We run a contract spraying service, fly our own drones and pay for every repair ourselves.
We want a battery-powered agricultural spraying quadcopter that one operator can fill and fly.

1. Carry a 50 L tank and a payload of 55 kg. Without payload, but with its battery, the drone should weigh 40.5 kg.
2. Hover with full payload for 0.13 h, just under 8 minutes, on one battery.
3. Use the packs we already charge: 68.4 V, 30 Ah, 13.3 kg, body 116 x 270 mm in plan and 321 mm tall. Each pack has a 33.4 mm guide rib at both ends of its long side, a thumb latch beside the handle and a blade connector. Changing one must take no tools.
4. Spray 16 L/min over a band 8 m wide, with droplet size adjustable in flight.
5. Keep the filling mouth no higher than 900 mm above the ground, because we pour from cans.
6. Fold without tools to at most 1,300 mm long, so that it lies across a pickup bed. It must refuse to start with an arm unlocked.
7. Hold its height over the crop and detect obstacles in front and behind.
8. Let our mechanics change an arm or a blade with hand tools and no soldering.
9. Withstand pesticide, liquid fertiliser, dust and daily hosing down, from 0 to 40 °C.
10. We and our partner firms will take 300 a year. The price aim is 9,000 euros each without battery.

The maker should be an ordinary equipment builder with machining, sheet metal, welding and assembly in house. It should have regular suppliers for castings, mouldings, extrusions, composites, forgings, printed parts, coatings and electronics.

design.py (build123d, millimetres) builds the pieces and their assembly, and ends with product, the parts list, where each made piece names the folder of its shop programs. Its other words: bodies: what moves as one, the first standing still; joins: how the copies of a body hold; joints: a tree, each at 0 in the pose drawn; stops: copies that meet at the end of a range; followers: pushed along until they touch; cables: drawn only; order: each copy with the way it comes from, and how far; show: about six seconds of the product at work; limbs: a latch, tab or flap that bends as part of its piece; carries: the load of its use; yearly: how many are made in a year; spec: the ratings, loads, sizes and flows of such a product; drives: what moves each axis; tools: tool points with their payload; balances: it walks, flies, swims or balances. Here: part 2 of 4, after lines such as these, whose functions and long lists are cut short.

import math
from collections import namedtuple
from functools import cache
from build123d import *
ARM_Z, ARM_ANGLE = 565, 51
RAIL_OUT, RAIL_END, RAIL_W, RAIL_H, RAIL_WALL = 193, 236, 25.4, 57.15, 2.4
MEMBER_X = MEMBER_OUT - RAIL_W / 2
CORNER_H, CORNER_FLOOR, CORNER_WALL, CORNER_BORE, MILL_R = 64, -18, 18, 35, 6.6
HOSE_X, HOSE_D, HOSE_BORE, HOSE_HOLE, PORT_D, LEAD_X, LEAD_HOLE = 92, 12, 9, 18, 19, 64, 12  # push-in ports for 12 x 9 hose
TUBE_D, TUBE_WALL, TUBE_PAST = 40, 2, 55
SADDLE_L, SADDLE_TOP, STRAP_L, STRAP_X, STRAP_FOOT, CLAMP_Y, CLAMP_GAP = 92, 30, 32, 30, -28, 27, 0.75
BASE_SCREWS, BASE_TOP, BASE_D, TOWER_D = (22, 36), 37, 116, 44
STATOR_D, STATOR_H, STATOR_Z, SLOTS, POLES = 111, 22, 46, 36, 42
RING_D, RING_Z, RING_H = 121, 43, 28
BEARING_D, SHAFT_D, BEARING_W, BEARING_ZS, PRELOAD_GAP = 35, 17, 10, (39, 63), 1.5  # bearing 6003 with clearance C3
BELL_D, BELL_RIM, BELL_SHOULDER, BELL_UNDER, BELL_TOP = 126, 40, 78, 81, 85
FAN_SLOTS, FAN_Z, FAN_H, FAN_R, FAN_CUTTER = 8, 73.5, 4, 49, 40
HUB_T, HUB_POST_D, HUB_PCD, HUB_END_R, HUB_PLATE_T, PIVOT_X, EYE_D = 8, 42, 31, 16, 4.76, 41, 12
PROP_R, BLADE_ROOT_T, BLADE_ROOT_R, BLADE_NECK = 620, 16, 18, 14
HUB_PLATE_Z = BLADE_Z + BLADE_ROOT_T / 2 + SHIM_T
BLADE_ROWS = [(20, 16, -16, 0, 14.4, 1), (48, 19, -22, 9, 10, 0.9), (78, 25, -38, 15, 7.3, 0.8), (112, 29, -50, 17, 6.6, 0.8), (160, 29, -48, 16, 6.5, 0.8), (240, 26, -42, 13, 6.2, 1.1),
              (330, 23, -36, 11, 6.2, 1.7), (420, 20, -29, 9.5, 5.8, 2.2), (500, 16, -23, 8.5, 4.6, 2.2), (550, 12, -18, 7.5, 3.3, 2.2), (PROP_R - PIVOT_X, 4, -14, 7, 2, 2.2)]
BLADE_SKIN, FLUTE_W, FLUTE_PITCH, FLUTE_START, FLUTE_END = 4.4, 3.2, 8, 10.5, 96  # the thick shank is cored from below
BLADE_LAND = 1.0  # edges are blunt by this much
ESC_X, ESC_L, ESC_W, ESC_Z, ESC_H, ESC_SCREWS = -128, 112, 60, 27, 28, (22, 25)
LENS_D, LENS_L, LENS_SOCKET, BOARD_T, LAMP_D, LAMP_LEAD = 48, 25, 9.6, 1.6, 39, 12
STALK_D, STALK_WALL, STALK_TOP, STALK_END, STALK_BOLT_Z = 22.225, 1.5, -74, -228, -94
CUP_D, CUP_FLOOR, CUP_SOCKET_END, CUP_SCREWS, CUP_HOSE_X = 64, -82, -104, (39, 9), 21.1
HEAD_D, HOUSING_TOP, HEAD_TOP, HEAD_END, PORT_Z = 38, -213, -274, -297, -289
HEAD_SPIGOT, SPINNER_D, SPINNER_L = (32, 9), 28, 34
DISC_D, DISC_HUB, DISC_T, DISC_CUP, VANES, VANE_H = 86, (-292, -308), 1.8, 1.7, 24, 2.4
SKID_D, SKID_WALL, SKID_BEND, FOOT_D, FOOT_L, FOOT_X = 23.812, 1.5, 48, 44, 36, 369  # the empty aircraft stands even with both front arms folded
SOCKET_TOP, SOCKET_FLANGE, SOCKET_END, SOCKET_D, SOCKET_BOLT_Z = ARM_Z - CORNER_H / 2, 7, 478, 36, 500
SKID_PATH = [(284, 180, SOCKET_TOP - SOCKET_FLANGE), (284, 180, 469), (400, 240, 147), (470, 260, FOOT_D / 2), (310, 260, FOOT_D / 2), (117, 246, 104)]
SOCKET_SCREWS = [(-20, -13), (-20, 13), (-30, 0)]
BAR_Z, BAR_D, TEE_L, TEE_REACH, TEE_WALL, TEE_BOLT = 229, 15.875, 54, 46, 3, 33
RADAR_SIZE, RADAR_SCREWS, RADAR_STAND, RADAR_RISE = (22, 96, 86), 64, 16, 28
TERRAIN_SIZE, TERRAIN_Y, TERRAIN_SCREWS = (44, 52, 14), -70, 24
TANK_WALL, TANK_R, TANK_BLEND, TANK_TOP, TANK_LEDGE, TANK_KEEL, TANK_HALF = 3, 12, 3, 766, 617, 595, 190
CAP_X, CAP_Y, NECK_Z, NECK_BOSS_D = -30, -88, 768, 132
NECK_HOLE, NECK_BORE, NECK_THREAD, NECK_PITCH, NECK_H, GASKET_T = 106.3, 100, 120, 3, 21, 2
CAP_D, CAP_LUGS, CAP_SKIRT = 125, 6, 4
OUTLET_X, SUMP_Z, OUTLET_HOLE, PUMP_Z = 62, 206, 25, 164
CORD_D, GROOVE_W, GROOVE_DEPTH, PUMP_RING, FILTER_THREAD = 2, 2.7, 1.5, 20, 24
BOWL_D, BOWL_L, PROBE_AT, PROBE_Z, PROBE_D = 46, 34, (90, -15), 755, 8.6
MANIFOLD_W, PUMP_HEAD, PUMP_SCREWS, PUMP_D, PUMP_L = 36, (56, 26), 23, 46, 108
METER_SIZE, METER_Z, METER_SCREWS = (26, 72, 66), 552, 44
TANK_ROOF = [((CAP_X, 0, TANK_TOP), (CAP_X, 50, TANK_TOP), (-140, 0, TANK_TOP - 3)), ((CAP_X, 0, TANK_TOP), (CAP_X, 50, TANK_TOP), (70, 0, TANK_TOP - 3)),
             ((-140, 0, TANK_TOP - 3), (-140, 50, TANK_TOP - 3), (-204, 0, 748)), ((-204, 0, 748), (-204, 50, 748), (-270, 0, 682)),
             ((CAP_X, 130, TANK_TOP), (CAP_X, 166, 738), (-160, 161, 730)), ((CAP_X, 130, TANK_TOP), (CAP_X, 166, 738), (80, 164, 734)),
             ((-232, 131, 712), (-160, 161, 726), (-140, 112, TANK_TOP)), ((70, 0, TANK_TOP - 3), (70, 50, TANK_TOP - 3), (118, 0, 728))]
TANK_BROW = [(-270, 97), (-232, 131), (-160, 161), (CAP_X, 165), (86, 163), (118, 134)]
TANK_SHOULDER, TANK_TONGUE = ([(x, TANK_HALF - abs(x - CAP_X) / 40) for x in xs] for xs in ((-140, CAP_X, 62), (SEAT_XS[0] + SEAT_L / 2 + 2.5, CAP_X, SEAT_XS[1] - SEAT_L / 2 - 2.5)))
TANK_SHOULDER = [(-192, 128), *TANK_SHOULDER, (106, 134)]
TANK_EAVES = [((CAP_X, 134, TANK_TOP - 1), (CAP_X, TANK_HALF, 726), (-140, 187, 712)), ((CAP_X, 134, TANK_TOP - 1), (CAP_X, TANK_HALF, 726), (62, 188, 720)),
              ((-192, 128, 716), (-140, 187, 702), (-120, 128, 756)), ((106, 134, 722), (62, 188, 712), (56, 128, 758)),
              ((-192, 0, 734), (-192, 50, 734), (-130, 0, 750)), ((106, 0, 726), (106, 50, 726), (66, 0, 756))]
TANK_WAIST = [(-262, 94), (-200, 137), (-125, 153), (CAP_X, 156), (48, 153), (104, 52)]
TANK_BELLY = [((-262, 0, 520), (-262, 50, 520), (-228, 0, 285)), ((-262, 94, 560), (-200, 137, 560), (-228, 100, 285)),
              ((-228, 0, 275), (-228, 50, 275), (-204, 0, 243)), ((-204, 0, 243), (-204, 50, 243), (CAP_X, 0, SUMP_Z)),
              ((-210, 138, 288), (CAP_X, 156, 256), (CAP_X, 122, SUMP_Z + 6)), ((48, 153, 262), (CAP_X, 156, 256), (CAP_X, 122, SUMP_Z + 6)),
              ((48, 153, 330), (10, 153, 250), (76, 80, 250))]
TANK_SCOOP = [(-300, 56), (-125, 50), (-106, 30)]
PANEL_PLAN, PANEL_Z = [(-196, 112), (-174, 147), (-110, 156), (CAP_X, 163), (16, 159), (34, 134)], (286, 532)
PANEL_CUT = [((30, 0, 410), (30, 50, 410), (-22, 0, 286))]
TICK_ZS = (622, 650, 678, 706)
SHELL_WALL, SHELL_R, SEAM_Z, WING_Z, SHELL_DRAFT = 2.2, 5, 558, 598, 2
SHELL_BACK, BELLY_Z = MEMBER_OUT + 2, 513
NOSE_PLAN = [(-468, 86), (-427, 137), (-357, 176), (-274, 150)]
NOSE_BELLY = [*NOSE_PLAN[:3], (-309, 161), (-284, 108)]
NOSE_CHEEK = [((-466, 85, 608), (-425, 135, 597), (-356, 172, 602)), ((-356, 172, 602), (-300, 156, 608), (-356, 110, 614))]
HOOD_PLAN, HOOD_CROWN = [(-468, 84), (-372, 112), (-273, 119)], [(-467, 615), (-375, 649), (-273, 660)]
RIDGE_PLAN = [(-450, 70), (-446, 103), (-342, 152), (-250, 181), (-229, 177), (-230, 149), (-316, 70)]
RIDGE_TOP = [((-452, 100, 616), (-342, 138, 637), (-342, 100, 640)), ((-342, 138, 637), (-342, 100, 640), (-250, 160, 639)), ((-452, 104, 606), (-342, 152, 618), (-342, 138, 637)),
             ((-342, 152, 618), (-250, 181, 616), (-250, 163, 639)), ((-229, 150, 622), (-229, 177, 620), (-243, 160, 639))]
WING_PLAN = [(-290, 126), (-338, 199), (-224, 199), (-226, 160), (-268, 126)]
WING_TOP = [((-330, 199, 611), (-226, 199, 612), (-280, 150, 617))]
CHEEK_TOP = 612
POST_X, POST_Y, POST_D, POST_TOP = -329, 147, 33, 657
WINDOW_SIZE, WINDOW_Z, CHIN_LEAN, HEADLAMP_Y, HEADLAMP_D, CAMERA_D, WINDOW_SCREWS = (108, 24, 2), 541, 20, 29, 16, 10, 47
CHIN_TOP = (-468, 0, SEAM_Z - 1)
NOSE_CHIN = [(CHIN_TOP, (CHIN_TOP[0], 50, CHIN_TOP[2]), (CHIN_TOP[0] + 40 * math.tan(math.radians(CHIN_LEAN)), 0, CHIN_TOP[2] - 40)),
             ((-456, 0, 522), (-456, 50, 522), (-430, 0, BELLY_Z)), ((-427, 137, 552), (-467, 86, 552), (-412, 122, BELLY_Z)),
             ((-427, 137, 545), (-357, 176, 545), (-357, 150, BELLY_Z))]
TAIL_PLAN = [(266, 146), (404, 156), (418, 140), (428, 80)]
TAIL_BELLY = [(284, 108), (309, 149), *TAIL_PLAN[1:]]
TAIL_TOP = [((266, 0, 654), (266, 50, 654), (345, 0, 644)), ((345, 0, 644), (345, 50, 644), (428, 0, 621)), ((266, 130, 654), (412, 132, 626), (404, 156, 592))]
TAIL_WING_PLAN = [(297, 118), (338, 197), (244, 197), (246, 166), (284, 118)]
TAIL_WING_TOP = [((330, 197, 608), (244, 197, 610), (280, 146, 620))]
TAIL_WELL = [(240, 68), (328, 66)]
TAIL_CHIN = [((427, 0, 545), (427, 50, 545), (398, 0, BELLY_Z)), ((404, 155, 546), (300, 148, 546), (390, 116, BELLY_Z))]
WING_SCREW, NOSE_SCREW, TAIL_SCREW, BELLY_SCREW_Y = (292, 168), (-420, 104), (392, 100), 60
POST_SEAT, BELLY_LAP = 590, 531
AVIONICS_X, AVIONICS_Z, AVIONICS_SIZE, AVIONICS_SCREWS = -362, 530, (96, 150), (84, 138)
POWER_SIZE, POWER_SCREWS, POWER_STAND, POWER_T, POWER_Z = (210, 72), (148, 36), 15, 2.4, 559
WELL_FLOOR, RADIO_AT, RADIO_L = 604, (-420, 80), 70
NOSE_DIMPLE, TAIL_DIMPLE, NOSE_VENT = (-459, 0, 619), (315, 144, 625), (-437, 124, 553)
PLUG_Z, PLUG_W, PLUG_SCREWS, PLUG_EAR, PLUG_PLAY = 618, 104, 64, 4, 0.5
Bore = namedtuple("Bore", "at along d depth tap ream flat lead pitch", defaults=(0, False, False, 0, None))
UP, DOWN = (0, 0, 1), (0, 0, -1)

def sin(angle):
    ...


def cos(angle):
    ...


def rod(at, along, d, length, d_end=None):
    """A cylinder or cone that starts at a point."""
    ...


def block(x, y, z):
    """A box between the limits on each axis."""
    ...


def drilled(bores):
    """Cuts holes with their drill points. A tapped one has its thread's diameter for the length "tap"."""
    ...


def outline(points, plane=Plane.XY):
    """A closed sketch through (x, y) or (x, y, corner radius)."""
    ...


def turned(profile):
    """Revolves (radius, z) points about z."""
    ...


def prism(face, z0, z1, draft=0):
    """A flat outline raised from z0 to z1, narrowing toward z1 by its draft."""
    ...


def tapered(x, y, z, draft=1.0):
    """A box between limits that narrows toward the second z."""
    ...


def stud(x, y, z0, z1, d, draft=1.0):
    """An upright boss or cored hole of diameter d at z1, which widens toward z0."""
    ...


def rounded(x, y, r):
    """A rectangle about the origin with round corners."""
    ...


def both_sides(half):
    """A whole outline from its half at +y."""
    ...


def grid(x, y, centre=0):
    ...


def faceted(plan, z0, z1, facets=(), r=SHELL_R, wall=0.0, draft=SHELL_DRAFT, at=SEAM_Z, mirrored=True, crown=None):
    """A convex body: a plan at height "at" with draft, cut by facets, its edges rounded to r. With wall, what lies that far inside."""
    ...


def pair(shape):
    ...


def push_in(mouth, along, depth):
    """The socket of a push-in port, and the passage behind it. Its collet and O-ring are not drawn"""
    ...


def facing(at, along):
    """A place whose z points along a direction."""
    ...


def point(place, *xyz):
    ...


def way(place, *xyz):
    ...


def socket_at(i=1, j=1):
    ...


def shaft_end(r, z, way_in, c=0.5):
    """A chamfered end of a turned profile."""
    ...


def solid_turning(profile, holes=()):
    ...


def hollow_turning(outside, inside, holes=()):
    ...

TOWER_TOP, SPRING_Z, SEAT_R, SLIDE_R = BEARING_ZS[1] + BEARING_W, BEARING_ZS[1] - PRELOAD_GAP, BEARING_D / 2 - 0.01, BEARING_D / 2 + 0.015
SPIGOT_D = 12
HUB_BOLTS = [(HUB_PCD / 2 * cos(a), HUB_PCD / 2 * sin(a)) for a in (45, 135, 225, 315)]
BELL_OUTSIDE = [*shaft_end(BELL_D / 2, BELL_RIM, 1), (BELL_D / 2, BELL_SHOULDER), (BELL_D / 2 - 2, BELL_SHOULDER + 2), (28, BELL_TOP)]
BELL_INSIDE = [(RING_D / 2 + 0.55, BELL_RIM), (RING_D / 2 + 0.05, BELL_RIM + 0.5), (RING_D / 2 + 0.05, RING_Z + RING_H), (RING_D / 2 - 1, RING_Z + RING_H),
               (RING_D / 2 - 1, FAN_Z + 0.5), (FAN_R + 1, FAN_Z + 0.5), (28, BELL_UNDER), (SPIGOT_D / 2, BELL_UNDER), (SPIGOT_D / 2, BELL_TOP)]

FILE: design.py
BELL_HOLES = [Bore((x, y, BELL_TOP), DOWN, 4.2, 5) for x, y in HUB_BOLTS]


def make_motor_bell():
    """The slots under its top are a centrifugal fan, which draws air up between the coils."""
    with BuildPart() as bell:
        add(hollow_turning(BELL_OUTSIDE, BELL_INSIDE, BELL_HOLES))
        with BuildSketch(Plane.XY.offset(FAN_Z)):
            with PolarLocations(FAN_R + FAN_CUTTER / 2, FAN_SLOTS):
                Circle(FAN_CUTTER / 2)
        extrude(amount=FAN_H, mode=Mode.SUBTRACT)
    return bell.part


FLANGE_Z, JOURNAL_R = TOWER_TOP + 0.6, SHAFT_D / 2 + 0.005  # the narrow gap keeps spray off the upper bearing
SHAFT = [*shaft_end(JOURNAL_R, BEARING_ZS[0] + 0.3, 1), (JOURNAL_R, TOWER_TOP), (11, TOWER_TOP), (11, FLANGE_Z), (20, FLANGE_Z), *shaft_end(20, BELL_UNDER, -1),
         (SPIGOT_D / 2 + 0.015, BELL_UNDER), *shaft_end(SPIGOT_D / 2 + 0.015, BELL_TOP + 5, -1)]
SHAFT_HOLE = Bore((0, 0, BEARING_ZS[0] + 0.3), UP, 8, 22, 16)
SHAFT_HOLES = [Bore((x, y, BELL_UNDER), DOWN, 4, 9.5, 9.5) for x, y in HUB_BOLTS]


def make_motor_shaft():
    return solid_turning(SHAFT, [SHAFT_HOLE, *SHAFT_HOLES])


def bush(outer, inner, length, c=0.3):
    """Outside and inside profiles of a plain ring."""
    return [*shaft_end(outer / 2, 0, 1, c), *shaft_end(outer / 2, length, -1, c)], [(inner / 2, 0), (inner / 2, length)]


RETAINER_T = 3
SPACER = bush(21.5, SHAFT_D + 0.2, BEARING_ZS[1] - BEARING_ZS[0] - BEARING_W)
RETAINER = bush(21.5, 8.4, RETAINER_T)
SLEEVE = bush(EYE_D - 0.1, 8.2, HUB_PLATE_Z - BELL_TOP - HUB_T)


def make_bearing_spacer():
    return hollow_turning(*SPACER)


def make_shaft_retainer():
    return hollow_turning(*RETAINER)


def make_blade_sleeve():
    return hollow_turning(*SLEEVE)


def make_stator():
    """Laminated, with a coil on each tooth"""
    with BuildPart() as stator:
        with BuildSketch(Plane.XY.offset(STATOR_Z)):
            Circle(STATOR_D / 2)
            Circle(STATOR_D / 2 - 2, mode=Mode.SUBTRACT)
            with PolarLocations(STATOR_D / 2, SLOTS, 180 / SLOTS):
                Rectangle(6, 2, mode=Mode.SUBTRACT)
            Circle(38)
            Circle(TOWER_D / 2, mode=Mode.SUBTRACT)
            with PolarLocations(29.5, 10):
                Circle(4.5, mode=Mode.SUBTRACT)
        extrude(amount=STATOR_H)
        with Locations((0, 0, STATOR_Z + STATOR_H / 2)), PolarLocations(STATOR_D / 2 - 9.7, SLOTS):
            Box(16.4, 6, STATOR_H + 9)
    return stator.part


def make_magnet_ring():
    with BuildPart() as ring:
        with BuildSketch(Plane.XY.offset(RING_Z)):
            Circle(RING_D / 2)
            Circle(STATOR_D / 2 + 0.6, mode=Mode.SUBTRACT)
            with PolarLocations(STATOR_D / 2 + 1, POLES):
                Rectangle(4, 1.5, mode=Mode.SUBTRACT)
        extrude(amount=RING_H)
    return ring.part


def ring(outer, inner, length):
    with BuildPart() as piece:
        with BuildSketch():
            Circle(outer / 2)
            Circle(inner / 2, mode=Mode.SUBTRACT)
        extrude(amount=length)
    return piece.part


# ---- Propeller
def hub_outline():
    with BuildSketch() as plan:
        r = HUB_POST_D / 2 + 1
        lean = math.degrees(math.asin((r - HUB_END_R) / PIVOT_X))
        Circle(r)
        with Locations((-PIVOT_X, 0), (PIVOT_X, 0)):
            Circle(HUB_END_R)
        half = [(i * x, y) for i in (-1, 1) for x, y in [(PIVOT_X + HUB_END_R * sin(lean), HUB_END_R * cos(lean)), (r * sin(lean), r * cos(lean))][::-i]]
        add(outline(both_sides(half)))
    return plan.face()


HUB_H = HUB_PLATE_Z - BELL_TOP
HUB_HOLES = [Bore((0, 0, HUB_H), DOWN, SPIGOT_D + 0.1, HUB_H + 1), *[Bore((x, y, HUB_H), DOWN, 4.2, HUB_H + 1) for x, y in HUB_BOLTS],
             *[Bore((i * PIVOT_X, 0, HUB_T), DOWN, 8, HUB_T + 3, HUB_T + 3) for i in (-1, 1)]]
HUB_PLATE_HOLES = [(0, 0, 16), *[(x, y, 4.8) for x, y in HUB_BOLTS], *[(i * PIVOT_X, 0, 8.4) for i in (-1, 1)]]


def make_hub():
    """Its post spaces the top plate and stops the folded blades."""
    with BuildPart() as hub:
        extrude(hub_outline(), HUB_T)
        add(rod((0, 0, 0), UP, HUB_POST_D, HUB_H))
        drilled(HUB_HOLES)
    return hub.part


def plate(face, holes, thick):
    with BuildPart() as piece:
        extrude(face, thick)
        for x, y, d in holes:
            with Locations((x, y, thick)):
                Hole(d / 2)
    return piece.part


def make_hub_plate():
    return plate(hub_outline(), HUB_PLATE_HOLES, HUB_PLATE_T)


def chord_z(y, pitch):
    return y * math.tan(math.radians(pitch))


def blade_section(x, lead, trail, pitch, thick, fall):
    """A cambered section with blunt edges, pitched about the pivot's line."""
    def shape(f):
        return math.sqrt(f) * (1 - f) ** fall

    def spot(f, side):
        y = lead + (trail - lead) * f
        camber = 0.12 * (lead - trail) * f * (1 - f) * min(pitch / 10, 1)
        half = BLADE_LAND / 2 + (thick - BLADE_LAND) / 2 * shape(f) / shape(1 / (1 + 2 * fall))
        return Vector(x, y, chord_z(y, pitch) + camber + side * half)

    steps = (0, 0.03, 0.12, 0.3, 0.55, 0.8, 1)
    faces = [Edge.make_spline([spot(f, side) for f in steps], parameters=[f ** 0.7 for f in steps]) for side in (1, -1)]
    return Wire([faces[0], Edge.make_line(spot(1, 1), spot(1, -1)), faces[1], Edge.make_line(spot(0, -1), spot(0, 1))])


@cache
def blade_moulding():
    """Its twist is stable to 4,200 rpm, even in moist nylon. The flutes run along the pull and leave ribs."""
    aerofoil, r = Solid.make_loft([blade_section(*row) for row in BLADE_ROWS]), 1.5 * FLUTE_PITCH
    with BuildSketch(mode=Mode.PRIVATE) as flutes:
        with Locations(((FLUTE_START + FLUTE_END) / 2, 0)), GridLocations(0, FLUTE_PITCH, 1, 4):
            SlotCenterToCenter(FLUTE_END - FLUTE_START, FLUTE_W)
        SlotArc(Edge.make_three_point_arc((r * cos(60), r * sin(60)), (-r, 0), (r * cos(60), -r * sin(60))), FLUTE_W)
    with BuildPart() as blade:
        with BuildSketch():
            with Locations((BLADE_NECK / 2, 0)):
                SlotCenterToCenter(BLADE_NECK, 2 * BLADE_ROOT_R)
        extrude(amount=BLADE_ROOT_T / 2, both=True, taper=1.5)
        fillet([edge for k in (0, -1) for edge in blade.edges().group_by(Axis.Z)[k]], 1.5)
        add(aerofoil)
        under_skin = Pos(0, 0, -BLADE_SKIN) * blade.part
        add([prism(face, -BLADE_ROOT_T / 2 - 2, BLADE_ROOT_T / 2, 0.6) & under_skin for face in flutes.faces()], mode=Mode.SUBTRACT)
        add([stud(0, 0, k * BLADE_ROOT_T, 0, EYE_D - 0.6, 0.6) for k in (-1, 1)], mode=Mode.SUBTRACT)
    return blade.part


BLADE_EYE = Bore((0, 0, BLADE_ROOT_T / 2), DOWN, EYE_D, BLADE_ROOT_T + 2, ream=True, lead=0.5)


@cache
def make_ccw_blade():
    """The eye is reamed, so that it bears on the sleeve over its whole length."""
    moulding = blade_moulding()
    with BuildPart() as blade:
        add(moulding)
        drilled([BLADE_EYE])
    return blade.part


def make_cw_blade():
    """Neighbouring rotors turn opposite ways, so half of the blades are mirrored."""
    with BuildPart() as blade:
        add(make_ccw_blade().mirror(Plane.XZ))
    return blade.part


# ---- Speed controller: origin on the arm's axis
ESC_FLOOR, ESC_WALL, ESC_PAD, ESC_STRAP_Z = ESC_Z - 3, 2.2, 5, -10.75
PHASE_NOTCH = (24, 10.5)


def make_controller_tray():
    x, y = ESC_SCREWS
    with BuildPart() as tray:
        add(prism(rounded(ESC_L, ESC_W, 6), ESC_FLOOR, ESC_Z))
        for i in (-1, 1):
            add(tapered((i * x - 2, i * x + 2), (-y, y), (ESC_FLOOR + 1, CLAMP_GAP), 0.7))
            add(tapered((-x, x), (i * y - 1.5, i * y + 1.5), (ESC_FLOOR + 1, CLAMP_GAP + 3), 0.7))
        for a, b in grid(x, y):
            add(stud(a, b, ESC_FLOOR + 1, CLAMP_GAP, 8.6))
            add(stud(a, b, 0, ESC_Z + 1, 4.3, 0.6), mode=Mode.SUBTRACT)
        for a, b in grid(42, 14):
            add(stud(a, b, ESC_Z - 1, ESC_Z + ESC_PAD, 4))
        add(rod((-60, 0, 0), (1, 0, 0), TUBE_D, 120), mode=Mode.SUBTRACT)
        add(prism(rounded(28, 24, 6), ESC_FLOOR - 1, ESC_Z + 1), mode=Mode.SUBTRACT)
    return tray.part


def make_controller_strap():
    x, y = ESC_SCREWS
    with BuildPart() as strap:
        add(rod((-40, 0, 0), (1, 0, 0), TUBE_D + 5, 80))
        for i in (-1, 0, 1):
            add(rod((i * 12 - 2, 0, 0), (1, 0, 0), TUBE_D + 11, 4) & tapered((i * 12 - 1.5, i * 12 + 1.5), (-40, 40), (0, -30), 0.7))
        add(tapered((-40, 40), (-y - 5.5, y + 5.5), (-CLAMP_GAP, -CLAMP_GAP - 3)))
        add(tapered((-x - 6, x + 6), (-40, 40), (-CLAMP_GAP, -30), 1.5), mode=Mode.INTERSECT)
        for a, b in grid(x, y):
            add(stud(a, b, -CLAMP_GAP - 1, ESC_STRAP_Z, 8.6))
            add(stud(a, b, ESC_STRAP_Z - 1, 0, 4.3, 0.7), mode=Mode.SUBTRACT)
        add(rod((-60, 0, 0), (1, 0, 0), TUBE_D, 120), mode=Mode.SUBTRACT)
    return strap.part


def case_body(wall=0.0):
    x, y, top = ESC_L / 2, ESC_W / 2, ESC_Z + ESC_H
    bevels = [((0, y, top - 11), (10, y, top - 11), (0, y - 11, top)), *[((i * x, 0, top - 9), (i * x, 10, top - 9), (i * (x - 9), 0, top)) for i in (-1, 1)]]
    return faceted([(-x, y), (x, y)], ESC_Z - 10, top, bevels, r=5, wall=wall, draft=2.5, at=ESC_Z)


def phase_notch(grow=0.0):
    return tapered((ESC_L / 2 - 6, ESC_L), (-PHASE_NOTCH[0] / 2 - grow, PHASE_NOTCH[0] / 2 + grow), (ESC_Z - 1, ESC_Z + PHASE_NOTCH[1] + grow), 5)


@cache
def case_casting():
    with BuildPart() as case:
        add(case_body())
        for y in (-12, -6, 0, 6, 12):  # cooling ribs
            add(tapered((-40, 4), (y - 1.2, y + 1.2), (ESC_Z + ESC_H - 1, ESC_Z + ESC_H + 2), 6))
        add(prism(Pos(24, 0) * rounded(26, 22, 2), ESC_Z + ESC_H + 1, ESC_Z + ESC_H - 0.7, 10), mode=Mode.SUBTRACT)  # recess for the type plate
        add(case_body(ESC_WALL), mode=Mode.SUBTRACT)
        for x, y in grid(*ESC_SCREWS):
            add(stud(x, y, ESC_Z + ESC_H, ESC_Z, 8, 2.5) & case_body(ESC_WALL / 2))
            add(stud(x, y, ESC_Z, ESC_Z + 9, 2.2, 2), mode=Mode.SUBTRACT)
        split(bisect_by=Plane.XY.offset(ESC_Z))
        add(phase_notch(), mode=Mode.SUBTRACT)
    return case.part


CASE_HOLES = [Bore((x, y, ESC_Z), UP, 4, 11.5, 9) for x, y in grid(*ESC_SCREWS)]


def make_controller_case():
    with BuildPart() as case:
        add(case_casting())
        drilled(CASE_HOLES)
    return case.part


def make_speed_controller():
    """Board, transistor bridge under its heat spreader, and capacitors."""
    z = ESC_Z + ESC_PAD
    with BuildPart() as unit:
        add(block((-47, 47), (-18, 18), (z, z + 2)))
        add(block((-14, 40), (-16, 16), (z + 2, ESC_Z + ESC_H - ESC_WALL)))
        for y in (-8, 8):
            add(rod((-44, y, z + 8), (1, 0, 0), 13, 26))
    return unit.part


# ---- Arm lamp: z along the arm from the lens's rim
def make_lamp_lens():
    """Sealed on with silicone, which is cut to reach the board."""
    r, bore = LENS_D / 2, TUBE_D / 2 + 0.1
    with BuildPart() as lens:
        turned([(bore + 0.2, 0), (r, 0), (r - 0.6, LENS_L - 6, 3), (r - 4, LENS_L - 1, 2), (14, LENS_L - 0.5), (13, LENS_L - 1.5), (8, LENS_L), (0, LENS_L),
                (0, LENS_L - 3), (18.6, LENS_L - 4, 2), (19.1, LENS_SOCKET), (bore, LENS_SOCKET)])
    return lens.part


def make_lamp_board():
    with BuildPart() as board:
        with BuildSketch():
            Circle(LAMP_D / 2)
        extrude(amount=BOARD_T)
    return board.part


# ---- Atomiser
CUP_BOSS = STRAP_FOOT - 10
CUP_VENTS = [(CUP_HOSE_X * cos(a), CUP_HOSE_X * sin(a)) for a in (0, 90, 180, 270)]  # one passes the hose; the others air the driver and drain


@cache
def cup_moulding():
    r, s, top = CUP_D / 2, STALK_D / 2 + 0.1, STRAP_FOOT
    with BuildPart() as cup:
        turned([(r, top), (r - 1.6, CUP_FLOOR, 4), (s + 3.4, CUP_FLOOR), (s + 3, CUP_SOCKET_END), (s + 0.3, CUP_SOCKET_END), (s, STALK_TOP), (7, STALK_TOP), (7, STALK_TOP + 2.5),
                (s + 2.6, STALK_TOP + 2.5), (s + 2.8, CUP_FLOOR + 2.5), (r - 4, CUP_FLOOR + 2.5, 1.5), (r - 2.5, top)])
        with BuildSketch(Plane.XY.offset(top)):
            Ellipse(CUP_SCREWS[0] + 10, r + 3)
            Circle(r - 1, mode=Mode.SUBTRACT)
        extrude(amount=-4)
        for a in (45, 135, 225, 315):  # ribs
            add(Rot(Z=a) * tapered((s + 1.4, r - 3), (-0.9, 0.9), (CUP_FLOOR + 2, STALK_TOP + 2)))
        for x, y in grid(*CUP_SCREWS):
            add(stud(x, y, top - 1, CUP_BOSS, 7.4))
            add(stud(x, y, CUP_BOSS - 1, top, 3.3, 0.7), mode=Mode.SUBTRACT)
        add([rod((x, y, CUP_FLOOR - 1), UP, HOSE_D + 0.6, 4) for x, y in CUP_VENTS], mode=Mode.SUBTRACT)
    return cup.part


CUP_BOLT_SEAT = STALK_D / 2 + 3.3
CUP_HOLES = [Bore((0, CUP_BOLT_SEAT + 0.2, STALK_BOLT_Z), (0, -1, 0), 4.2, 2 * CUP_BOLT_SEAT + 2)]
STALK_HOLES = [Bore((0, STALK_D / 2, STALK_BOLT_Z), (0, -1, 0), 4.2, STALK_D + 1)]


def make_atomiser_bracket():
    with BuildPart() as cup:
        add(cup_moulding())
        drilled(CUP_HOLES)
    return cup.part


def make_atomiser_stalk():
    r = STALK_D / 2
    return hollow_turning([(r, STALK_END), (r, STALK_TOP)], [(r - STALK_WALL, STALK_END), (r - STALK_WALL, STALK_TOP)], STALK_HOLES)


SPINNER_Z, HEAD_SCREW_Z = HEAD_TOP + HEAD_SPIGOT[1], HEAD_TOP + HEAD_SPIGOT[1] / 2
HOUSING_OUTSIDE = [*shaft_end(HEAD_D / 2 - 0.2, HEAD_TOP, 1), (HEAD_D / 2 - 0.2, STALK_END + 2), (STALK_D / 2 + 3, HOUSING_TOP - 6), *shaft_end(STALK_D / 2 + 3, HOUSING_TOP, -1)]
HOUSING_INSIDE = [(HEAD_SPIGOT[0] / 2 + 0.5, HEAD_TOP), (HEAD_SPIGOT[0] / 2, HEAD_TOP + 0.5), (HEAD_SPIGOT[0] / 2, SPINNER_Z + 0.5), (SPINNER_D / 2 + 0.05, SPINNER_Z + 2.5),
                  (SPINNER_D / 2 + 0.05, SPINNER_Z + SPINNER_L), (9, SPINNER_Z + SPINNER_L), (9, STALK_END), (STALK_D / 2 + 0.05, STALK_END),
                  (STALK_D / 2 + 0.05, HOUSING_TOP - 0.5), (STALK_D / 2 + 0.55, HOUSING_TOP)]
HOUSING_HOLES = [Bore((0, j * (HEAD_D / 2 - 0.2), HEAD_SCREW_Z), (0, -j, 0), 3.2, 4) for j in (-1, 1)]


def make_atomiser_housing():
    return hollow_turning(HOUSING_OUTSIDE, HOUSING_INSIDE, HOUSING_HOLES)


SEAL, ELBOW_THREAD = (14, 6, 4), 12
HEAD_OUTSIDE = [*shaft_end(HEAD_D / 2 - 0.2, HEAD_END, 1), (HEAD_D / 2 - 0.2, HEAD_TOP), (HEAD_SPIGOT[0] / 2 - 0.05, HEAD_TOP), *shaft_end(HEAD_SPIGOT[0] / 2 - 0.05, SPINNER_Z, -1)]
HEAD_INSIDE = [(10, HEAD_END), (10, PORT_Z + 7), (3.5, PORT_Z + 7), (3.5, SPINNER_Z - SEAL[2]), (SEAL[0] / 2, SPINNER_Z - SEAL[2]), (SEAL[0] / 2, SPINNER_Z - 0.5), (SEAL[0] / 2 + 0.5, SPINNER_Z)]
HEAD_HOLES = [Bore((HEAD_D / 2 - 0.2, 0, PORT_Z), (-1, 0, 0), ELBOW_THREAD, 13, 13, pitch=1), *[Bore((0, j * (HEAD_SPIGOT[0] / 2 - 0.05), HEAD_SCREW_Z), (0, -j, 0), 3, 7.2, 6) for j in (-1, 1)]]


def make_feed_head():
    """The liquid enters at the side and falls from the chamber onto the disc. It cools the motor through this piece, and a lip seal keeps it out."""
    return hollow_turning(HEAD_OUTSIDE, HEAD_INSIDE, HEAD_HOLES)


def d_shaft(d, z0, z1, draft=0):
    with BuildSketch() as section:
        Circle(d / 2)
        with Locations((d - 0.5, 0)):
            Rectangle(d, d, mode=Mode.SUBTRACT)
    return prism(section.face(), z0, z1, draft)


DISC_FACE = DISC_HUB[1] + 3.5
DISC_RIM = DISC_FACE + DISC_CUP - DISC_T


def make_spray_disc():
    """Its face rises toward the rim, so that the spin presses the film on; the vanes carry it from the feed to the edge."""
    r, (top, under) = DISC_D / 2, DISC_HUB
    face = lambda x: DISC_FACE + DISC_CUP * (x - 6) / (r - 6)
    vane = outline([(x, face(x) + z) for x, z in ((10, -0.5), (r - 0.6, -0.5), (r - 0.6, VANE_H), (13, VANE_H), (10, 0.5))], Plane.XZ)
    with BuildPart() as disc:
        turned([(0, top), (5.3, top), (6, DISC_FACE), (r, face(r)), (r, DISC_RIM), (6, DISC_FACE - DISC_T), (6, under), (0, under)])
        for k in range(VANES):
            extrude(Rot(Z=k * 360 / VANES) * vane, 0.5, both=True)
        add(d_shaft(5.34, under, top, 0.55), mode=Mode.SUBTRACT)
    return disc.part


def make_atomiser_motor():
    with BuildPart() as motor:
        add(rod((0, 0, SPINNER_Z), UP, SPINNER_D, SPINNER_L))
        add(rod((0, 0, SPINNER_Z), UP, 6.05, 28), mode=Mode.SUBTRACT)
        add(rod((0, 0, SPINNER_Z + 6), UP, 16.4, 18), mode=Mode.SUBTRACT)
    return motor.part


def make_atomiser_rotor():
    with BuildPart() as rotor:
        add(rod((0, 0, DISC_HUB[0]), UP, 6, SPINNER_Z + 27.9 - DISC_HUB[0]))
        add(rod((0, 0, SPINNER_Z + 6.05), UP, 16, 17.9))
        add(d_shaft(5, DISC_HUB[1] + 0.5, DISC_HUB[0]))
        add(rod((0, 0, DISC_HUB[1] + 0.5), DOWN, 4, 6.5))
    return rotor.part


ELBOW_X, ELBOW_TOP = HEAD_D / 2 + 10.5, PORT_Z + 30


def make_hose_elbow():
    with BuildPart() as elbow:
        add(rod((HEAD_D / 2 - 7, 0, PORT_Z), (1, 0, 0), ELBOW_THREAD, 7))
        add(rod((HEAD_D / 2 - 0.2, 0, PORT_Z), (1, 0, 0), 15, 10))
        add(rod((ELBOW_X, 0, PORT_Z - 8), UP, PORT_D, ELBOW_TOP - PORT_Z + 8))
        add([rod((0, 0, PORT_Z), (1, 0, 0), HOSE_BORE, ELBOW_X), *push_in((ELBOW_X, 0, ELBOW_TOP), DOWN, ELBOW_TOP - PORT_Z + 5)], mode=Mode.SUBTRACT)
    return elbow.part


DRIVER_X = (-25, -13)


def make_atomiser_driver():
    """Its aluminium case is bonded under the inner motor strap, which carries its heat into the rotor's wash."""
    with BuildPart() as driver:
        add(block(DRIVER_X, (-10, 10), (STRAP_FOOT - 40, STRAP_FOOT)))
    return driver.part


# ---- Landing gear
SKID_CORNERS = [Vector(p) for p in SKID_PATH] + [Vector(-x, y, z) for x, y, z in reversed(SKID_PATH)]
LEG_UP = (SKID_CORNERS[1] - SKID_CORNERS[2]).normalized()
TEE_AT = SKID_CORNERS[2] + LEG_UP * ((BAR_Z - SKID_CORNERS[2].Z) / LEG_UP.Z)
TEE_LEAN, TEE_LEG_BOLT = math.degrees(math.asin(-LEG_UP.Y)), -TEE_L / 2 + 10
BAR_END = TEE_AT.Y - SKID_D / 2 - 2


def tee_at(i, j):
    """y up the leg, x toward the crossbar."""
    leg, bar = Vector(i * LEG_UP.X, j * LEG_UP.Y, LEG_UP.Z), Vector(0, -j, 0)
    return Plane(origin=(i * TEE_AT.X, j * TEE_AT.Y, BAR_Z), x_dir=bar - leg * bar.dot(leg), z_dir=bar.cross(leg)).location


def cross_hole(place, x, y, d):
    """A hole for an M4 bolt right through a tube of diameter d, along the place's z."""
    return Bore(tuple(point(place, x, y, d / 2)), tuple(way(place, 0, 0, -1)), 4.2, d + 1)


def socket_bolt_at(i, j):
    return socket_at(i, j) * Pos(0, 0, SOCKET_BOLT_Z - SOCKET_TOP) * Rot(X=90)


SKID_HOLES = [*[cross_hole(tee_at(i, 1), 0, TEE_LEG_BOLT, SKID_D) for i in (-1, 1)], *[cross_hole(socket_bolt_at(i, 1), 0, 0, SKID_D) for i in (-1, 1)]]


def make_skid():
    edges, start = [], SKID_CORNERS[0]
    for a, b, c in zip(SKID_CORNERS, SKID_CORNERS[1:], SKID_CORNERS[2:]):
        before, after = (b - a).normalized(), (c - b).normalized()
        cut = SKID_BEND * math.tan(math.radians(before.get_angle(after)) / 2)
        edges += [Edge.make_line(start, b - before * cut), Edge.make_tangent_arc(b - before * cut, before, b + after * cut)]
        start = b + after * cut
    with BuildPart() as skid:
        with BuildSketch(Plane(origin=SKID_CORNERS[0], z_dir=DOWN)):
            Circle(SKID_D / 2)
            Circle(SKID_D / 2 - SKID_WALL, mode=Mode.SUBTRACT)
        sweep(path=Wire([*edges, Edge.make_line(start, SKID_CORNERS[-1])]))
        drilled(SKID_HOLES)
    return skid.part


def make_foot_collar():
    r, root, h = FOOT_D / 2, FOOT_D / 2 - 4, FOOT_L / 2
    half = [(r - 2.5, -h, 1.5), (r, -h + 5, 2), (r, -8, 1.5), (root, -7, 1), (root, -5, 1), (r, -4, 1.5)]
    with BuildPart() as foot:
        turned([(SKID_D / 2 - 0.5, -h), *half, *[(x, -z, c) for x, z, c in reversed(half)], (SKID_D / 2 - 0.5, h)])
    return foot.part


SOCKET_L, SOCKET_AF, SOCKET_BORE = SOCKET_TOP - SOCKET_END, SOCKET_D - 3, 24
SOCKET_HOLES = [Bore((0, 0, -SOCKET_L), UP, SOCKET_BORE, SOCKET_L - SOCKET_FLANGE, flat=True, lead=0.5), *[Bore((x, y, -SOCKET_FLANGE), UP, 5.5, SOCKET_FLANGE + 1) for x, y in SOCKET_SCREWS],
                Bore((0, SOCKET_AF / 2, SOCKET_BOLT_Z - SOCKET_TOP), (0, -1, 0), 4.2, SOCKET_AF + 1)]


def socket_flange():
    r = SOCKET_D / 2 + 1
    return outline(both_sides([(r, r, r - 1), (-24, r, 8), (-36, 6, 5)]))


def socket_boss():
    with BuildSketch() as boss:
        Circle(SOCKET_D / 2)
        Rectangle(SOCKET_D + 1, SOCKET_AF, mode=Mode.INTERSECT)
    return boss.face()


def make_leg_socket():
    with BuildPart() as socket:
        add(prism(socket_flange(), 0, -SOCKET_FLANGE))
        add(prism(socket_boss(), 0, -SOCKET_L))
        drilled(SOCKET_HOLES)
    return socket.part


def bar_bolt_at(i, j):
    return tee_at(i, j) * Pos(TEE_BOLT * cos(TEE_LEAN), TEE_BOLT * sin(TEE_LEAN))


TERRAIN_YS = [TERRAIN_Y + j * TERRAIN_SCREWS / 2 for j in (-1, 1)]
BAR_HOLES = [*[cross_hole(Pos(-TEE_AT.X, 0, -BAR_Z) * bar_bolt_at(1, j), 0, 0, BAR_D) for j in (-1, 1)], *[cross_hole(facing((0, j * RADAR_SCREWS / 2, 0), (1, 0, 0)), 0, 0, BAR_D) for j in (-1, 1)],
             *[cross_hole(Pos(0, y), 0, 0, BAR_D) for y in TERRAIN_YS]]


def make_crossbar():
    with BuildPart() as bar:
        with BuildSketch(Plane.XZ):
            Circle(BAR_D / 2)
            Circle(BAR_D / 2 - SKID_WALL, mode=Mode.SUBTRACT)
        extrude(amount=BAR_END, both=True)
        drilled(BAR_HOLES)
    return bar.part


TEE_GAP, TEE_SEATS = 0.25, (SKID_D / 2 + TEE_WALL + 0.6, BAR_D / 2 + TEE_WALL + 0.6)


def tee_tubes(grow, past=0):
    """The leg and the crossbar, thicker by grow."""
    return [rod((0, -TEE_L / 2 - past, 0), (0, 1, 0), SKID_D + 2 * grow, TEE_L + 2 * past), rod((0, 0, 0), (cos(TEE_LEAN), sin(TEE_LEAN), 0), BAR_D + 2 * grow, TEE_REACH + past)]


@cache
def make_tee_half_a():
    bolts = [(0, TEE_LEG_BOLT), (TEE_BOLT * cos(TEE_LEAN), TEE_BOLT * sin(TEE_LEAN))]
    with BuildPart() as half:
        add(tee_tubes(TEE_WALL)[0] & tapered((-40, 40), (-TEE_L / 2, TEE_L / 2), (0, 30), 2))
        add(tee_tubes(TEE_WALL)[1] & Rot(Z=TEE_LEAN) * tapered((-9, TEE_REACH), (-30, 30), (0, 30), 2))
        for (x, y), seat in zip(bolts, TEE_SEATS):
            add(stud(x, y, seat - 3, seat, 9))
            add(rod((x, y, 0), UP, 4.4, 20), mode=Mode.SUBTRACT)
        add(tee_tubes(0, 2), mode=Mode.SUBTRACT)
        split(bisect_by=Plane.XY.offset(TEE_GAP))
    return half.part


def make_tee_half_b():
    with BuildPart() as half:
        add(make_tee_half_a().mirror(Plane.XY))
    return half.part


def make_radar_saddle():
    """z out from the crossbar, which lies along x."""
    with BuildPart() as saddle:
        add(stud(0, 0, RADAR_STAND, 4, 12.4))
        add(prism(rounded(22, 30, 5), RADAR_STAND - 3, RADAR_STAND))
        add(rod((-20, 0, 0), (1, 0, 0), BAR_D, 40), mode=Mode.SUBTRACT)
        add(rod((0, 0, 0), UP, 4.4, 20), mode=Mode.SUBTRACT)
    return saddle.part


RADAR_HOLES = [Bore((RADAR_STAND, j * RADAR_SCREWS / 2, 0), (1, 0, 0), 4, 10, 10, flat=True) for j in (-1, 1)]


def make_radar():
    thick, wide, high = RADAR_SIZE
    with BuildPart() as radar:
        add(Plane.YZ * prism(Pos(0, RADAR_RISE) * rounded(wide, high, 10), RADAR_STAND, RADAR_STAND + thick, 6))
        for y in (-16, -8, 0, 8, 16):
            add(block((RADAR_STAND - 4, RADAR_STAND), (y - 1, y + 1), (20, 60)))
        drilled(RADAR_HOLES)
    return radar.part


TERRAIN_HOLES = [Bore((0, y, -RADAR_STAND), DOWN, 4, 10, 10, flat=True) for y in TERRAIN_YS]


def make_terrain_radar():
    """It looks down from under the rear crossbar, and holds the height over the crop."""
    with BuildPart() as radar:
        add(prism(Pos(0, TERRAIN_Y) * rounded(*TERRAIN_SIZE[:2], 8), -RADAR_STAND, -RADAR_STAND - TERRAIN_SIZE[2], 6))
        drilled(TERRAIN_HOLES)
    return radar.part

# ---- Tank
@cache
def tank_body(wall=0.0):
    """With wall, the room inside. The bodies are joined oversize and then shrunk, which rounds the ledges between them."""
    sizes = dict(r=TANK_R, draft=0, wall=-TANK_BLEND)
    boss = stud(CAP_X, CAP_Y, 730, NECK_Z - wall, NECK_BOSS_D - wall, 32)
    pad = stud(*PROBE_AT, 728, PROBE_Z - wall, 24 - 1.8 * wall, 8)
    waist = faceted(TANK_WAIST, SUMP_Z, 660, TANK_BELLY, at=450, **sizes)
    waist += faceted(PANEL_PLAN, *PANEL_Z, PANEL_CUT, at=450, **sizes | {"r": 5})  # raised side panels, whose upper ledges go under the buttons
    shoulders = faceted(TANK_SHOULDER, TANK_LEDGE, TANK_TOP - 8, TANK_EAVES, at=680, **sizes) + faceted(TANK_TONGUE, TANK_KEEL, 660, at=630, **sizes | {"r": 6})
    brow = faceted(TANK_BROW, TANK_LEDGE + 1, TANK_TOP + 5, TANK_ROOF, at=680, **sizes)
    with BuildPart() as tank:
        for upper in (shoulders, brow):
            add((upper + waist).solid().offset_3d([], -wall - TANK_BLEND))
        add(faceted(TANK_SCOOP, TANK_TOP - 11, TANK_TOP + 30, r=8, wall=-wall, draft=-50, at=TANK_TOP - 6), mode=Mode.SUBTRACT)
        add(boss.fillet(6 - wall, boss.edges().sort_by(Axis.Z)[-1:]))
        add(pad.fillet(4 - wall, pad.edges().sort_by(Axis.Z)[-1:]))
        if not wall:  # level marks
            add([rod((CAP_X - 14, side * (TANK_HALF - 2), z), (1, 0, 0), 4.8, 28) for z in TICK_ZS for side in (-1, 1)])
    return tank.part


TANK_HOLES = [Bore((OUTLET_X, 0, SUMP_Z), UP, OUTLET_HOLE, TANK_WALL + 3), Bore((*PROBE_AT, PROBE_Z), DOWN, LEAD_HOLE, TANK_WALL + 3)]


def make_tank():
    with BuildPart() as tank:
        add(tank_body())
        add(tank_body(TANK_WALL), mode=Mode.SUBTRACT)
        add(rod((CAP_X, CAP_Y, NECK_Z + 1), DOWN, NECK_HOLE, TANK_WALL + 3), mode=Mode.SUBTRACT)
        drilled(TANK_HOLES)
    return tank.part


def make_level_probe():
    """It hangs in a grommet in the roof and reaches the sump."""
    with BuildPart() as probe:
        turned([(0, SUMP_Z + 12), (3, SUMP_Z + 12), (3, PROBE_Z - 12), (PROBE_D / 2 + 0.2, PROBE_Z - 9), (PROBE_D / 2 + 0.2, PROBE_Z + 1.5), (6, PROBE_Z + 1.5), (6, PROBE_Z + 7, 1.5), (0, PROBE_Z + 7)])
    return probe.part


THREAD_R, THREAD_ROOT, NECK_RELIEF = NECK_THREAD / 2, NECK_THREAD / 2 - 2.2, 8
NECK_OUTSIDE = [*shaft_end(NECK_HOLE / 2 - 0.2, -TANK_WALL, 1), (NECK_HOLE / 2 - 0.2, 0), (THREAD_R + 2, 0), (THREAD_R + 2, 3), (THREAD_ROOT, 3), (THREAD_ROOT, NECK_RELIEF),
                (THREAD_R, NECK_RELIEF), *shaft_end(THREAD_R, NECK_H, -1, 2)]
NECK_INSIDE = [(NECK_BORE / 2, -TANK_WALL), (NECK_BORE / 2, NECK_H - 2), (NECK_BORE / 2 + 3, NECK_H - 2), (NECK_BORE / 2 + 3, NECK_H)]


def make_filler_neck():
    """Spin-welded into the tank."""
    return hollow_turning(NECK_OUTSIDE, NECK_INSIDE)


CAP_CEILING, CAP_MINOR, CAP_RELIEF = NECK_H + GASKET_T, THREAD_R - 0.54 * NECK_PITCH, 5


@cache
def cap_moulding():
    r, top = CAP_D / 2, CAP_CEILING + 3
    with BuildPart() as cap:
        turned([(CAP_MINOR - 0.1, CAP_SKIRT), (r, CAP_SKIRT), (r - 0.3, top, 2.5), (r - 14, top), (r - 17, top + 3), (4, top + 4), (4, top + 1), (r - 18.5, top), (r - 15.5, CAP_CEILING), (CAP_MINOR - 0.4, CAP_CEILING)])
        for k in range(CAP_LUGS):
            add(Rot(Z=k * 360 / CAP_LUGS + 10) * tapered((r - 2, r + 6), (-2, 2), (CAP_SKIRT, top + 1), 1))
            add(Rot(Z=k * 360 / CAP_LUGS + 10) * tapered((r - 18, r + 2), (-1.5, 1.5), (top - 1, top + 3.5), 2))
    return cap.part


def make_filler_cap():
    with BuildPart() as cap:
        add(cap_moulding())
        add(rod((0, 0, 0), UP, NECK_THREAD, CAP_CEILING - 1), mode=Mode.SUBTRACT)
        add(rod((0, 0, CAP_CEILING - CAP_RELIEF), UP, NECK_THREAD + 0.6, CAP_RELIEF - 1), mode=Mode.SUBTRACT)
    return cap.part


def make_cap_vent():
    with BuildPart() as vent:
        turned([(1.5, CAP_CEILING), (3.5, CAP_CEILING), (4.6, CAP_CEILING + 3.9), (4, CAP_CEILING + 3.9), (4, CAP_CEILING + 7), (8, CAP_CEILING + 7), (7, CAP_CEILING + 9), (1.5, CAP_CEILING + 9)])
    return vent.part


STRAINER_FLOOR = -40


def make_strainer():
    r = NECK_BORE / 2
    with BuildPart() as basket:
        turned([(r + 2.7, NECK_H - 2), (r + 2.7, NECK_H - 0.2), (r - 2.3, NECK_H - 0.2), (r - 7.8, STRAINER_FLOOR + 1.8, 3), (0, STRAINER_FLOOR + 1.8), (0, STRAINER_FLOOR),
                (r - 6.2, STRAINER_FLOOR, 4.8), (r - 0.6, NECK_H - 2)])
        with BuildSketch(Plane.XY.offset(STRAINER_FLOOR)):
            with PolarLocations(25, 24):
                Rectangle(22, 1.6)
        extrude(amount=1.8, mode=Mode.SUBTRACT)
    return basket.part


MANIFOLD_TOP, MANIFOLD_END = SUMP_Z - PUMP_Z, -PUMP_HEAD[0] / 2 - 2
MANIFOLD_HOLES = [Bore((0, 0, MANIFOLD_TOP + TANK_WALL), DOWN, 20, MANIFOLD_TOP + 12), Bore((0, 0, MANIFOLD_END), UP, FILTER_THREAD, 22, 18), Bore((0, MANIFOLD_W / 2, 0), (0, -1, 0), 16, MANIFOLD_W + 1),
                  *[Bore((x, MANIFOLD_W / 2, z), (0, -1, 0), 4.5, MANIFOLD_W + 1) for x, z in grid(PUMP_SCREWS, PUMP_SCREWS)]]


MANIFOLD_SPIGOT = OUTLET_HOLE - 0.2


def manifold_plan():
    return rounded(PUMP_HEAD[0] + 4, MANIFOLD_W, 2)


def make_manifold():
    """Welded under the sump. It feeds a pump on each side through the filter; four bolts draw both pumps against it."""
    with BuildPart() as manifold:
        add(prism(manifold_plan(), MANIFOLD_END, MANIFOLD_TOP))
        add(rod((0, 0, MANIFOLD_TOP), UP, MANIFOLD_SPIGOT, TANK_WALL))
        drilled(MANIFOLD_HOLES)
    return manifold.part


def make_outlet_filter():
    """The collar at its mouth fills the manifold's bore, so that all liquid passes the mesh in the bowl. A valve in the stem shuts as the bowl is unscrewed; mesh and valve are not drawn"""
    r, bowl = FILTER_THREAD / 2, BOWL_D / 2
    with BuildPart() as unit:
        turned([(0, -BOWL_L), (bowl - 2, -BOWL_L, 3), (bowl - 2, -12), (bowl, -12), (bowl, -3), (17, -2), (17, 0), (r + GROOVE_W, 0), (r + GROOVE_W, -GROOVE_DEPTH), (r, -GROOVE_DEPTH), (r, 14), (9, 14),
                (9, 44), (9.9, 44), (9.9, 48), (8, 48), (8, -5), (bowl - 4, -5), (bowl - 4, 2 - BOWL_L), (0, 2 - BOWL_L)])
        with Locations((0, 0, -MANIFOLD_END)):  # outlets to the pumps
            Box(10, 30, 16, mode=Mode.SUBTRACT)
    return unit.part


PUMP_OUT = (PUMP_HEAD[0] / 2 + 14, 0, 14)


def make_pump():
    """z out from the manifold; an O-ring lies round the inlet's spigot."""
    side, thick = PUMP_HEAD
    with BuildPart() as pump:
        extrude(rounded(side, side, 5), thick)
        turned([(0, thick), (PUMP_D / 2, thick), (PUMP_D / 2, PUMP_L, 4), (0, PUMP_L)])
        add(rod((0, 0, 0), UP, PUMP_RING + 2 * GROOVE_W, GROOVE_DEPTH) - rod((0, 0, 0), UP, PUMP_RING, GROOVE_DEPTH), mode=Mode.SUBTRACT)
        add([rod((0, 0, 0), DOWN, 15.8, 4), rod(PUMP_OUT, (-1, 0, 0), PORT_D, 15)])
        add([rod((0, 0, -5), UP, 12, 14), rod((0, 0, 8), UP, 40, 12), *push_in(PUMP_OUT, (-1, 0, 0), 30), rod((0, 0, 20), UP, 6.05, 70), rod((0, 0, 45), UP, 20.4, 36)], mode=Mode.SUBTRACT)
        add([rod((x, y, 0), UP, 4.4, thick) for x, y in grid(PUMP_SCREWS, PUMP_SCREWS)], mode=Mode.SUBTRACT)
    return pump.part


def make_pump_rotor():
    with BuildPart() as rotor:
        add([rod((0, 0, 17), UP, 38, 2), rod((0, 0, 17), UP, 6, 72.9), rod((0, 0, 45.05), UP, 20, 35.9)])
        with Locations((0, 0, 13.5)), PolarLocations(12.5, 6):
            Box(12, 1.5, 8)
    return rotor.part


METER_HOLES = [Bore((0, j * METER_SCREWS / 2, ARM_Z - METER_Z), (-1, 0, 0), 4, 8, 8, flat=True) for j in (-1, 1)]
METER_IN, METER_OUT = (-METER_SIZE[0] / 2, 20, -METER_SIZE[2] / 2 - 12), (-METER_SIZE[0] / 2, METER_SIZE[1] / 2 + 12, -METER_SIZE[2] / 2 + 12)
METER_PUMP, METER_PROBE = (-20, METER_SIZE[1] / 2 + 10, 12), (-METER_SIZE[0] / 2, 0, METER_SIZE[2] / 2 + 10)  # plugs


def make_flow_meter():
    thick, wide, high = METER_SIZE
    with BuildPart() as meter:
        add(Plane.YZ * prism(rounded(wide, high, 4), -thick, 0))
        add([*pair(rod(METER_IN, UP, PORT_D, 13)), *pair(rod(METER_OUT, (0, -1, 0), PORT_D, 13)), *pair(rod(METER_PUMP, (0, -1, 0), 10, 11)), rod(METER_PROBE, DOWN, 10, 11)])
        for hole in (*push_in(METER_IN, UP, METER_OUT[2] - METER_IN[2] + 5), *push_in(METER_OUT, (0, -1, 0), METER_OUT[1] - METER_IN[1] + 2)):
            add(pair(hole), mode=Mode.SUBTRACT)
        drilled(METER_HOLES)
    return meter.part


# ---- Shells
@cache
def nose_body(wall=0.0):
    low = SEAM_Z - 20
    post = stud(POST_X, POST_Y, WING_Z - 8, POST_TOP - wall, POST_D - 3 - 2 * wall, 1.2)
    with BuildPart() as nose:
        add(faceted(NOSE_PLAN, low, CHEEK_TOP, NOSE_CHEEK, wall=wall))
        add(faceted(HOOD_PLAN, low + 2, 680, wall=wall, crown=HOOD_CROWN))
        add(pair(faceted(RIDGE_PLAN, low + 4, 660, RIDGE_TOP, wall=wall, mirrored=False, at=600)))
        add(pair(faceted(WING_PLAN, WING_Z - 14, 660, WING_TOP, wall=wall, mirrored=False, at=WING_Z)))
        add(pair(post.fillet(4 - wall, post.edges().sort_by(Axis.Z)[-1:])))
    return nose.part


@cache
def tail_body(wall=0.0):
    low = SEAM_Z - 20
    with BuildPart() as tail:
        add(faceted(TAIL_PLAN, low, 670, TAIL_TOP, wall=wall))
        add(pair(faceted(TAIL_WING_PLAN, WING_Z - 14, 640, TAIL_WING_TOP, wall=wall, mirrored=False, at=WING_Z)))
        add(faceted(TAIL_WELL, WELL_FLOOR, 700, r=6, wall=-wall, draft=-SHELL_DRAFT, at=WING_Z), mode=Mode.SUBTRACT)
    return tail.part


def frame_notch(end, grow=0.0):
    """What an upper shell leaves free for the frame and the hinges; end is -1 at the nose."""
    y = 149 if end < 0 else 135
    plans = [both_sides([(end * 200, 230), (end * (SHELL_BACK + (230 - y) * (0.66 if end < 0 else 0.54) + k), 230), (end * (SHELL_BACK + k), y)]) for k in (grow + 3, grow)]
    return Solid.make_loft([Wire.make_polygon([(x, y, z) for x, y in plan]) for plan, z in zip(plans, (SEAM_Z - 30, WING_Z + grow))], ruled=True)


def plug_outline(grow=0.0):
    return Pos(MEMBER_X, 0) * rounded(RAIL_W + 2 * grow, PLUG_W + 2 * grow, 3 + grow)


def plug_window(grow=0.0):
    """Only the battery socket comes through the floor of the tail's well."""
    return prism(plug_outline(1 + grow), WELL_FLOOR - SHELL_WALL, WELL_FLOOR)


def shell_wells(end):
    """Each sunk screw of an upper shell: x, y and the height that its boss stands on."""
    x, y = NOSE_SCREW if end < 0 else TAIL_SCREW
    return [(x, j * y, POST_SEAT) for j in (-1, 1)] + [(end * WING_SCREW[0], j * WING_SCREW[1], ARM_Z + CORNER_H / 2) for j in (-1, 1)]


def well(x, y, z, grow=0.0):
    return stud(x, y, 680, z + 3 - grow, 8.6 + 2 * grow, 0.7)


def upper_shell(body, end):
    with BuildPart() as shell:
        add(body())
        add(body(SHELL_WALL), mode=Mode.SUBTRACT)
        split(bisect_by=Plane.XY.offset(SEAM_Z))
        add(frame_notch(end), mode=Mode.SUBTRACT)
        for x, y, z in shell_wells(end):
            add(stud(x, y, 680, z, 12.6, 0.7) & body(SHELL_WALL / 2))
            add([well(x, y, z), rod((x, y, z - 1), UP, 4.4, 5)], mode=Mode.SUBTRACT)
        if end > 0:
            add(plug_window(), mode=Mode.SUBTRACT)
        x, y, z = NOSE_DIMPLE if end < 0 else TAIL_DIMPLE
        add([dimple - body(1) for side in {-y, y} for dimple in [stud(x, side, z + 10, z - 10, 5)]], mode=Mode.SUBTRACT)
    return shell.part


def make_nose_shell():
    return upper_shell(nose_body, -1)


def make_tail_shell():
    return upper_shell(tail_body, 1)


@cache
def belly_body(end, wall=0.0):
    plan, chin = (NOSE_BELLY, NOSE_CHIN) if end < 0 else (TAIL_BELLY, TAIL_CHIN)
    return faceted(plan, BELLY_Z, POST_SEAT + 20, chin, wall=wall, draft=-SHELL_DRAFT)


def belly_notch(end, grow=0.0):
    return tapered((end * 200, end * (SHELL_BACK + 4.5 + grow)), (-250, 250), (POST_SEAT + 20, BELLY_LAP - grow), 3)


def belly_cores(end, grow=0.0):
    """Hollows from below: in the two posts for the upper shell, and round the two screws into the end member."""
    under = ARM_Z - RAIL_H / 2
    return [*[stud(x, y, BELLY_Z - 5, z - 13 + grow, 5.4 + 2 * grow, 2.5) for x, y, z in shell_wells(end)[:2]],
            *[stud(end * MEMBER_X, j * BELLY_SCREW_Y, BELLY_Z - 5, under - 3 + grow, 8.6 + 2 * grow) for j in (-1, 1)]]


AVIONICS_HOLES = grid(AVIONICS_SCREWS[0] / 2, AVIONICS_SCREWS[1] / 2)
RADAR_LEAD, DRAIN_AT = (336, 96), (376, 40)


def belly_holes(end):
    """x, y and diameter of the holes in a floor: for the radars' leads, and to drain."""
    return [*[(end * RADAR_LEAD[0], j * RADAR_LEAD[1], LEAD_HOLE) for j in ((1,) if end < 0 else (-1, 1))], *[(end * DRAIN_AT[0], j * DRAIN_AT[1], 4) for j in (-1, 1)]]


@cache
def belly_moulding(end):
    under, inner = ARM_Z - RAIL_H / 2, belly_body(end, SHELL_WALL / 2)
    with BuildPart() as shell:
        add(belly_body(end))
        add(belly_body(end, SHELL_WALL), mode=Mode.SUBTRACT)
        split(bisect_by=Plane.XY.offset(SEAM_Z), keep=Keep.BOTTOM)
        add(belly_notch(end), mode=Mode.SUBTRACT)
        for x, y, z in shell_wells(end)[:2]:
            add(stud(x, y, BELLY_Z, z, 8.6, 2.5) & inner)
            add(stud(x, y, z, z - 15, 2.7, 0.6), mode=Mode.SUBTRACT)
        for j in (-1, 1):
            add(stud(end * MEMBER_X, j * BELLY_SCREW_Y, BELLY_Z, under, 12.6) & inner)
            add(rod((end * MEMBER_X, j * BELLY_SCREW_Y, under), DOWN, 4.4, 5), mode=Mode.SUBTRACT)
        add(belly_cores(end), mode=Mode.SUBTRACT)
        add([rod((x, y, BELLY_Z - 1), UP, d, 5) for x, y, d in belly_holes(end)], mode=Mode.SUBTRACT)
        if end < 0:
            for x, y in AVIONICS_HOLES:
                add(stud(AVIONICS_X + x, y, BELLY_Z + 1, AVIONICS_Z, 6, 0.6))
                add(stud(AVIONICS_X + x, y, AVIONICS_Z, BELLY_Z + 2.5, 2.1, 0.6), mode=Mode.SUBTRACT)
    return shell.part


WINDOW_AT = Plane(origin=(CHIN_TOP[0] + (CHIN_TOP[2] - WINDOW_Z) * math.tan(math.radians(CHIN_LEAN)), 0, WINDOW_Z), x_dir=(0, 1, 0), z_dir=(-cos(CHIN_LEAN), 0, -sin(CHIN_LEAN))).location
WINDOW_HOLES = [(0, 0, CAMERA_D + 0.4), *[(j * HEADLAMP_Y, 0, HEADLAMP_D + 0.5) for j in (-1, 1)], *[(j * WINDOW_SCREWS, 0, 3.4) for j in (-1, 1)]]
CHIN_HOLES = [Bore(tuple(point(WINDOW_AT, x, y)), tuple(way(WINDOW_AT, 0, 0, -1)), d, SHELL_WALL + 1) for x, y, d in WINDOW_HOLES]
CHIN_HOLES += [Bore((NOSE_VENT[0] - 1, j * (NOSE_VENT[1] + 0.75), NOSE_VENT[2]), (0.8, -j * 0.6, 0), 3, 6) for j in (-1, 1)]  # they vent the barometer


def make_nose_belly():
    with BuildPart() as shell:
        add(belly_moulding(-1))
        drilled(CHIN_HOLES)
    return shell.part


def make_tail_belly():
    return belly_moulding(1)


def window_outline():
    return rounded(*WINDOW_SIZE[:2], 8)


def make_nose_window():
    return plate(window_outline(), WINDOW_HOLES, WINDOW_SIZE[2])


CAMERA_HOLES = [Bore((j * WINDOW_SCREWS, 0, -SHELL_WALL), DOWN, 3, 6, 6, flat=True) for j in (-1, 1)]


def make_camera():
    with BuildPart() as camera:
        add(prism(rounded(2 * WINDOW_SCREWS + 10, 20, 4), -SHELL_WALL, -SHELL_WALL - 18))
        add(rod((0, 0, -SHELL_WALL), UP, CAMERA_D, SHELL_WALL + WINDOW_SIZE[2]))
        drilled(CAMERA_HOLES)
    return camera.part


def make_headlamp():
    with BuildPart() as lamp:
        turned([(0, -SHELL_WALL), (HEADLAMP_D / 2, -SHELL_WALL), (HEADLAMP_D / 2, WINDOW_SIZE[2] + 1, 2), (0, WINDOW_SIZE[2] + 1)])
    return lamp.part


ANTENNA_L = 36


def make_antenna():
    with BuildPart() as antenna:
        turned([(0, 0), (10.5, 0), (10.5, -ANTENNA_L + 8), (4, -ANTENNA_L + 6), (4, -ANTENNA_L), (0, -ANTENNA_L)])
    return antenna.part


def make_radio_antenna():
    with BuildPart() as antenna:
        turned([(0, 0), (7, 0), (7, 3), (4.5, 6), (4, RADIO_L, 2), (0, RADIO_L)])
    return antenna.part


# ---- Electrics
POWER_HOLES = [(x, y + ARM_Z - POWER_Z) for x, y in grid(POWER_SCREWS[0] / 2, POWER_SCREWS[1] / 2)]
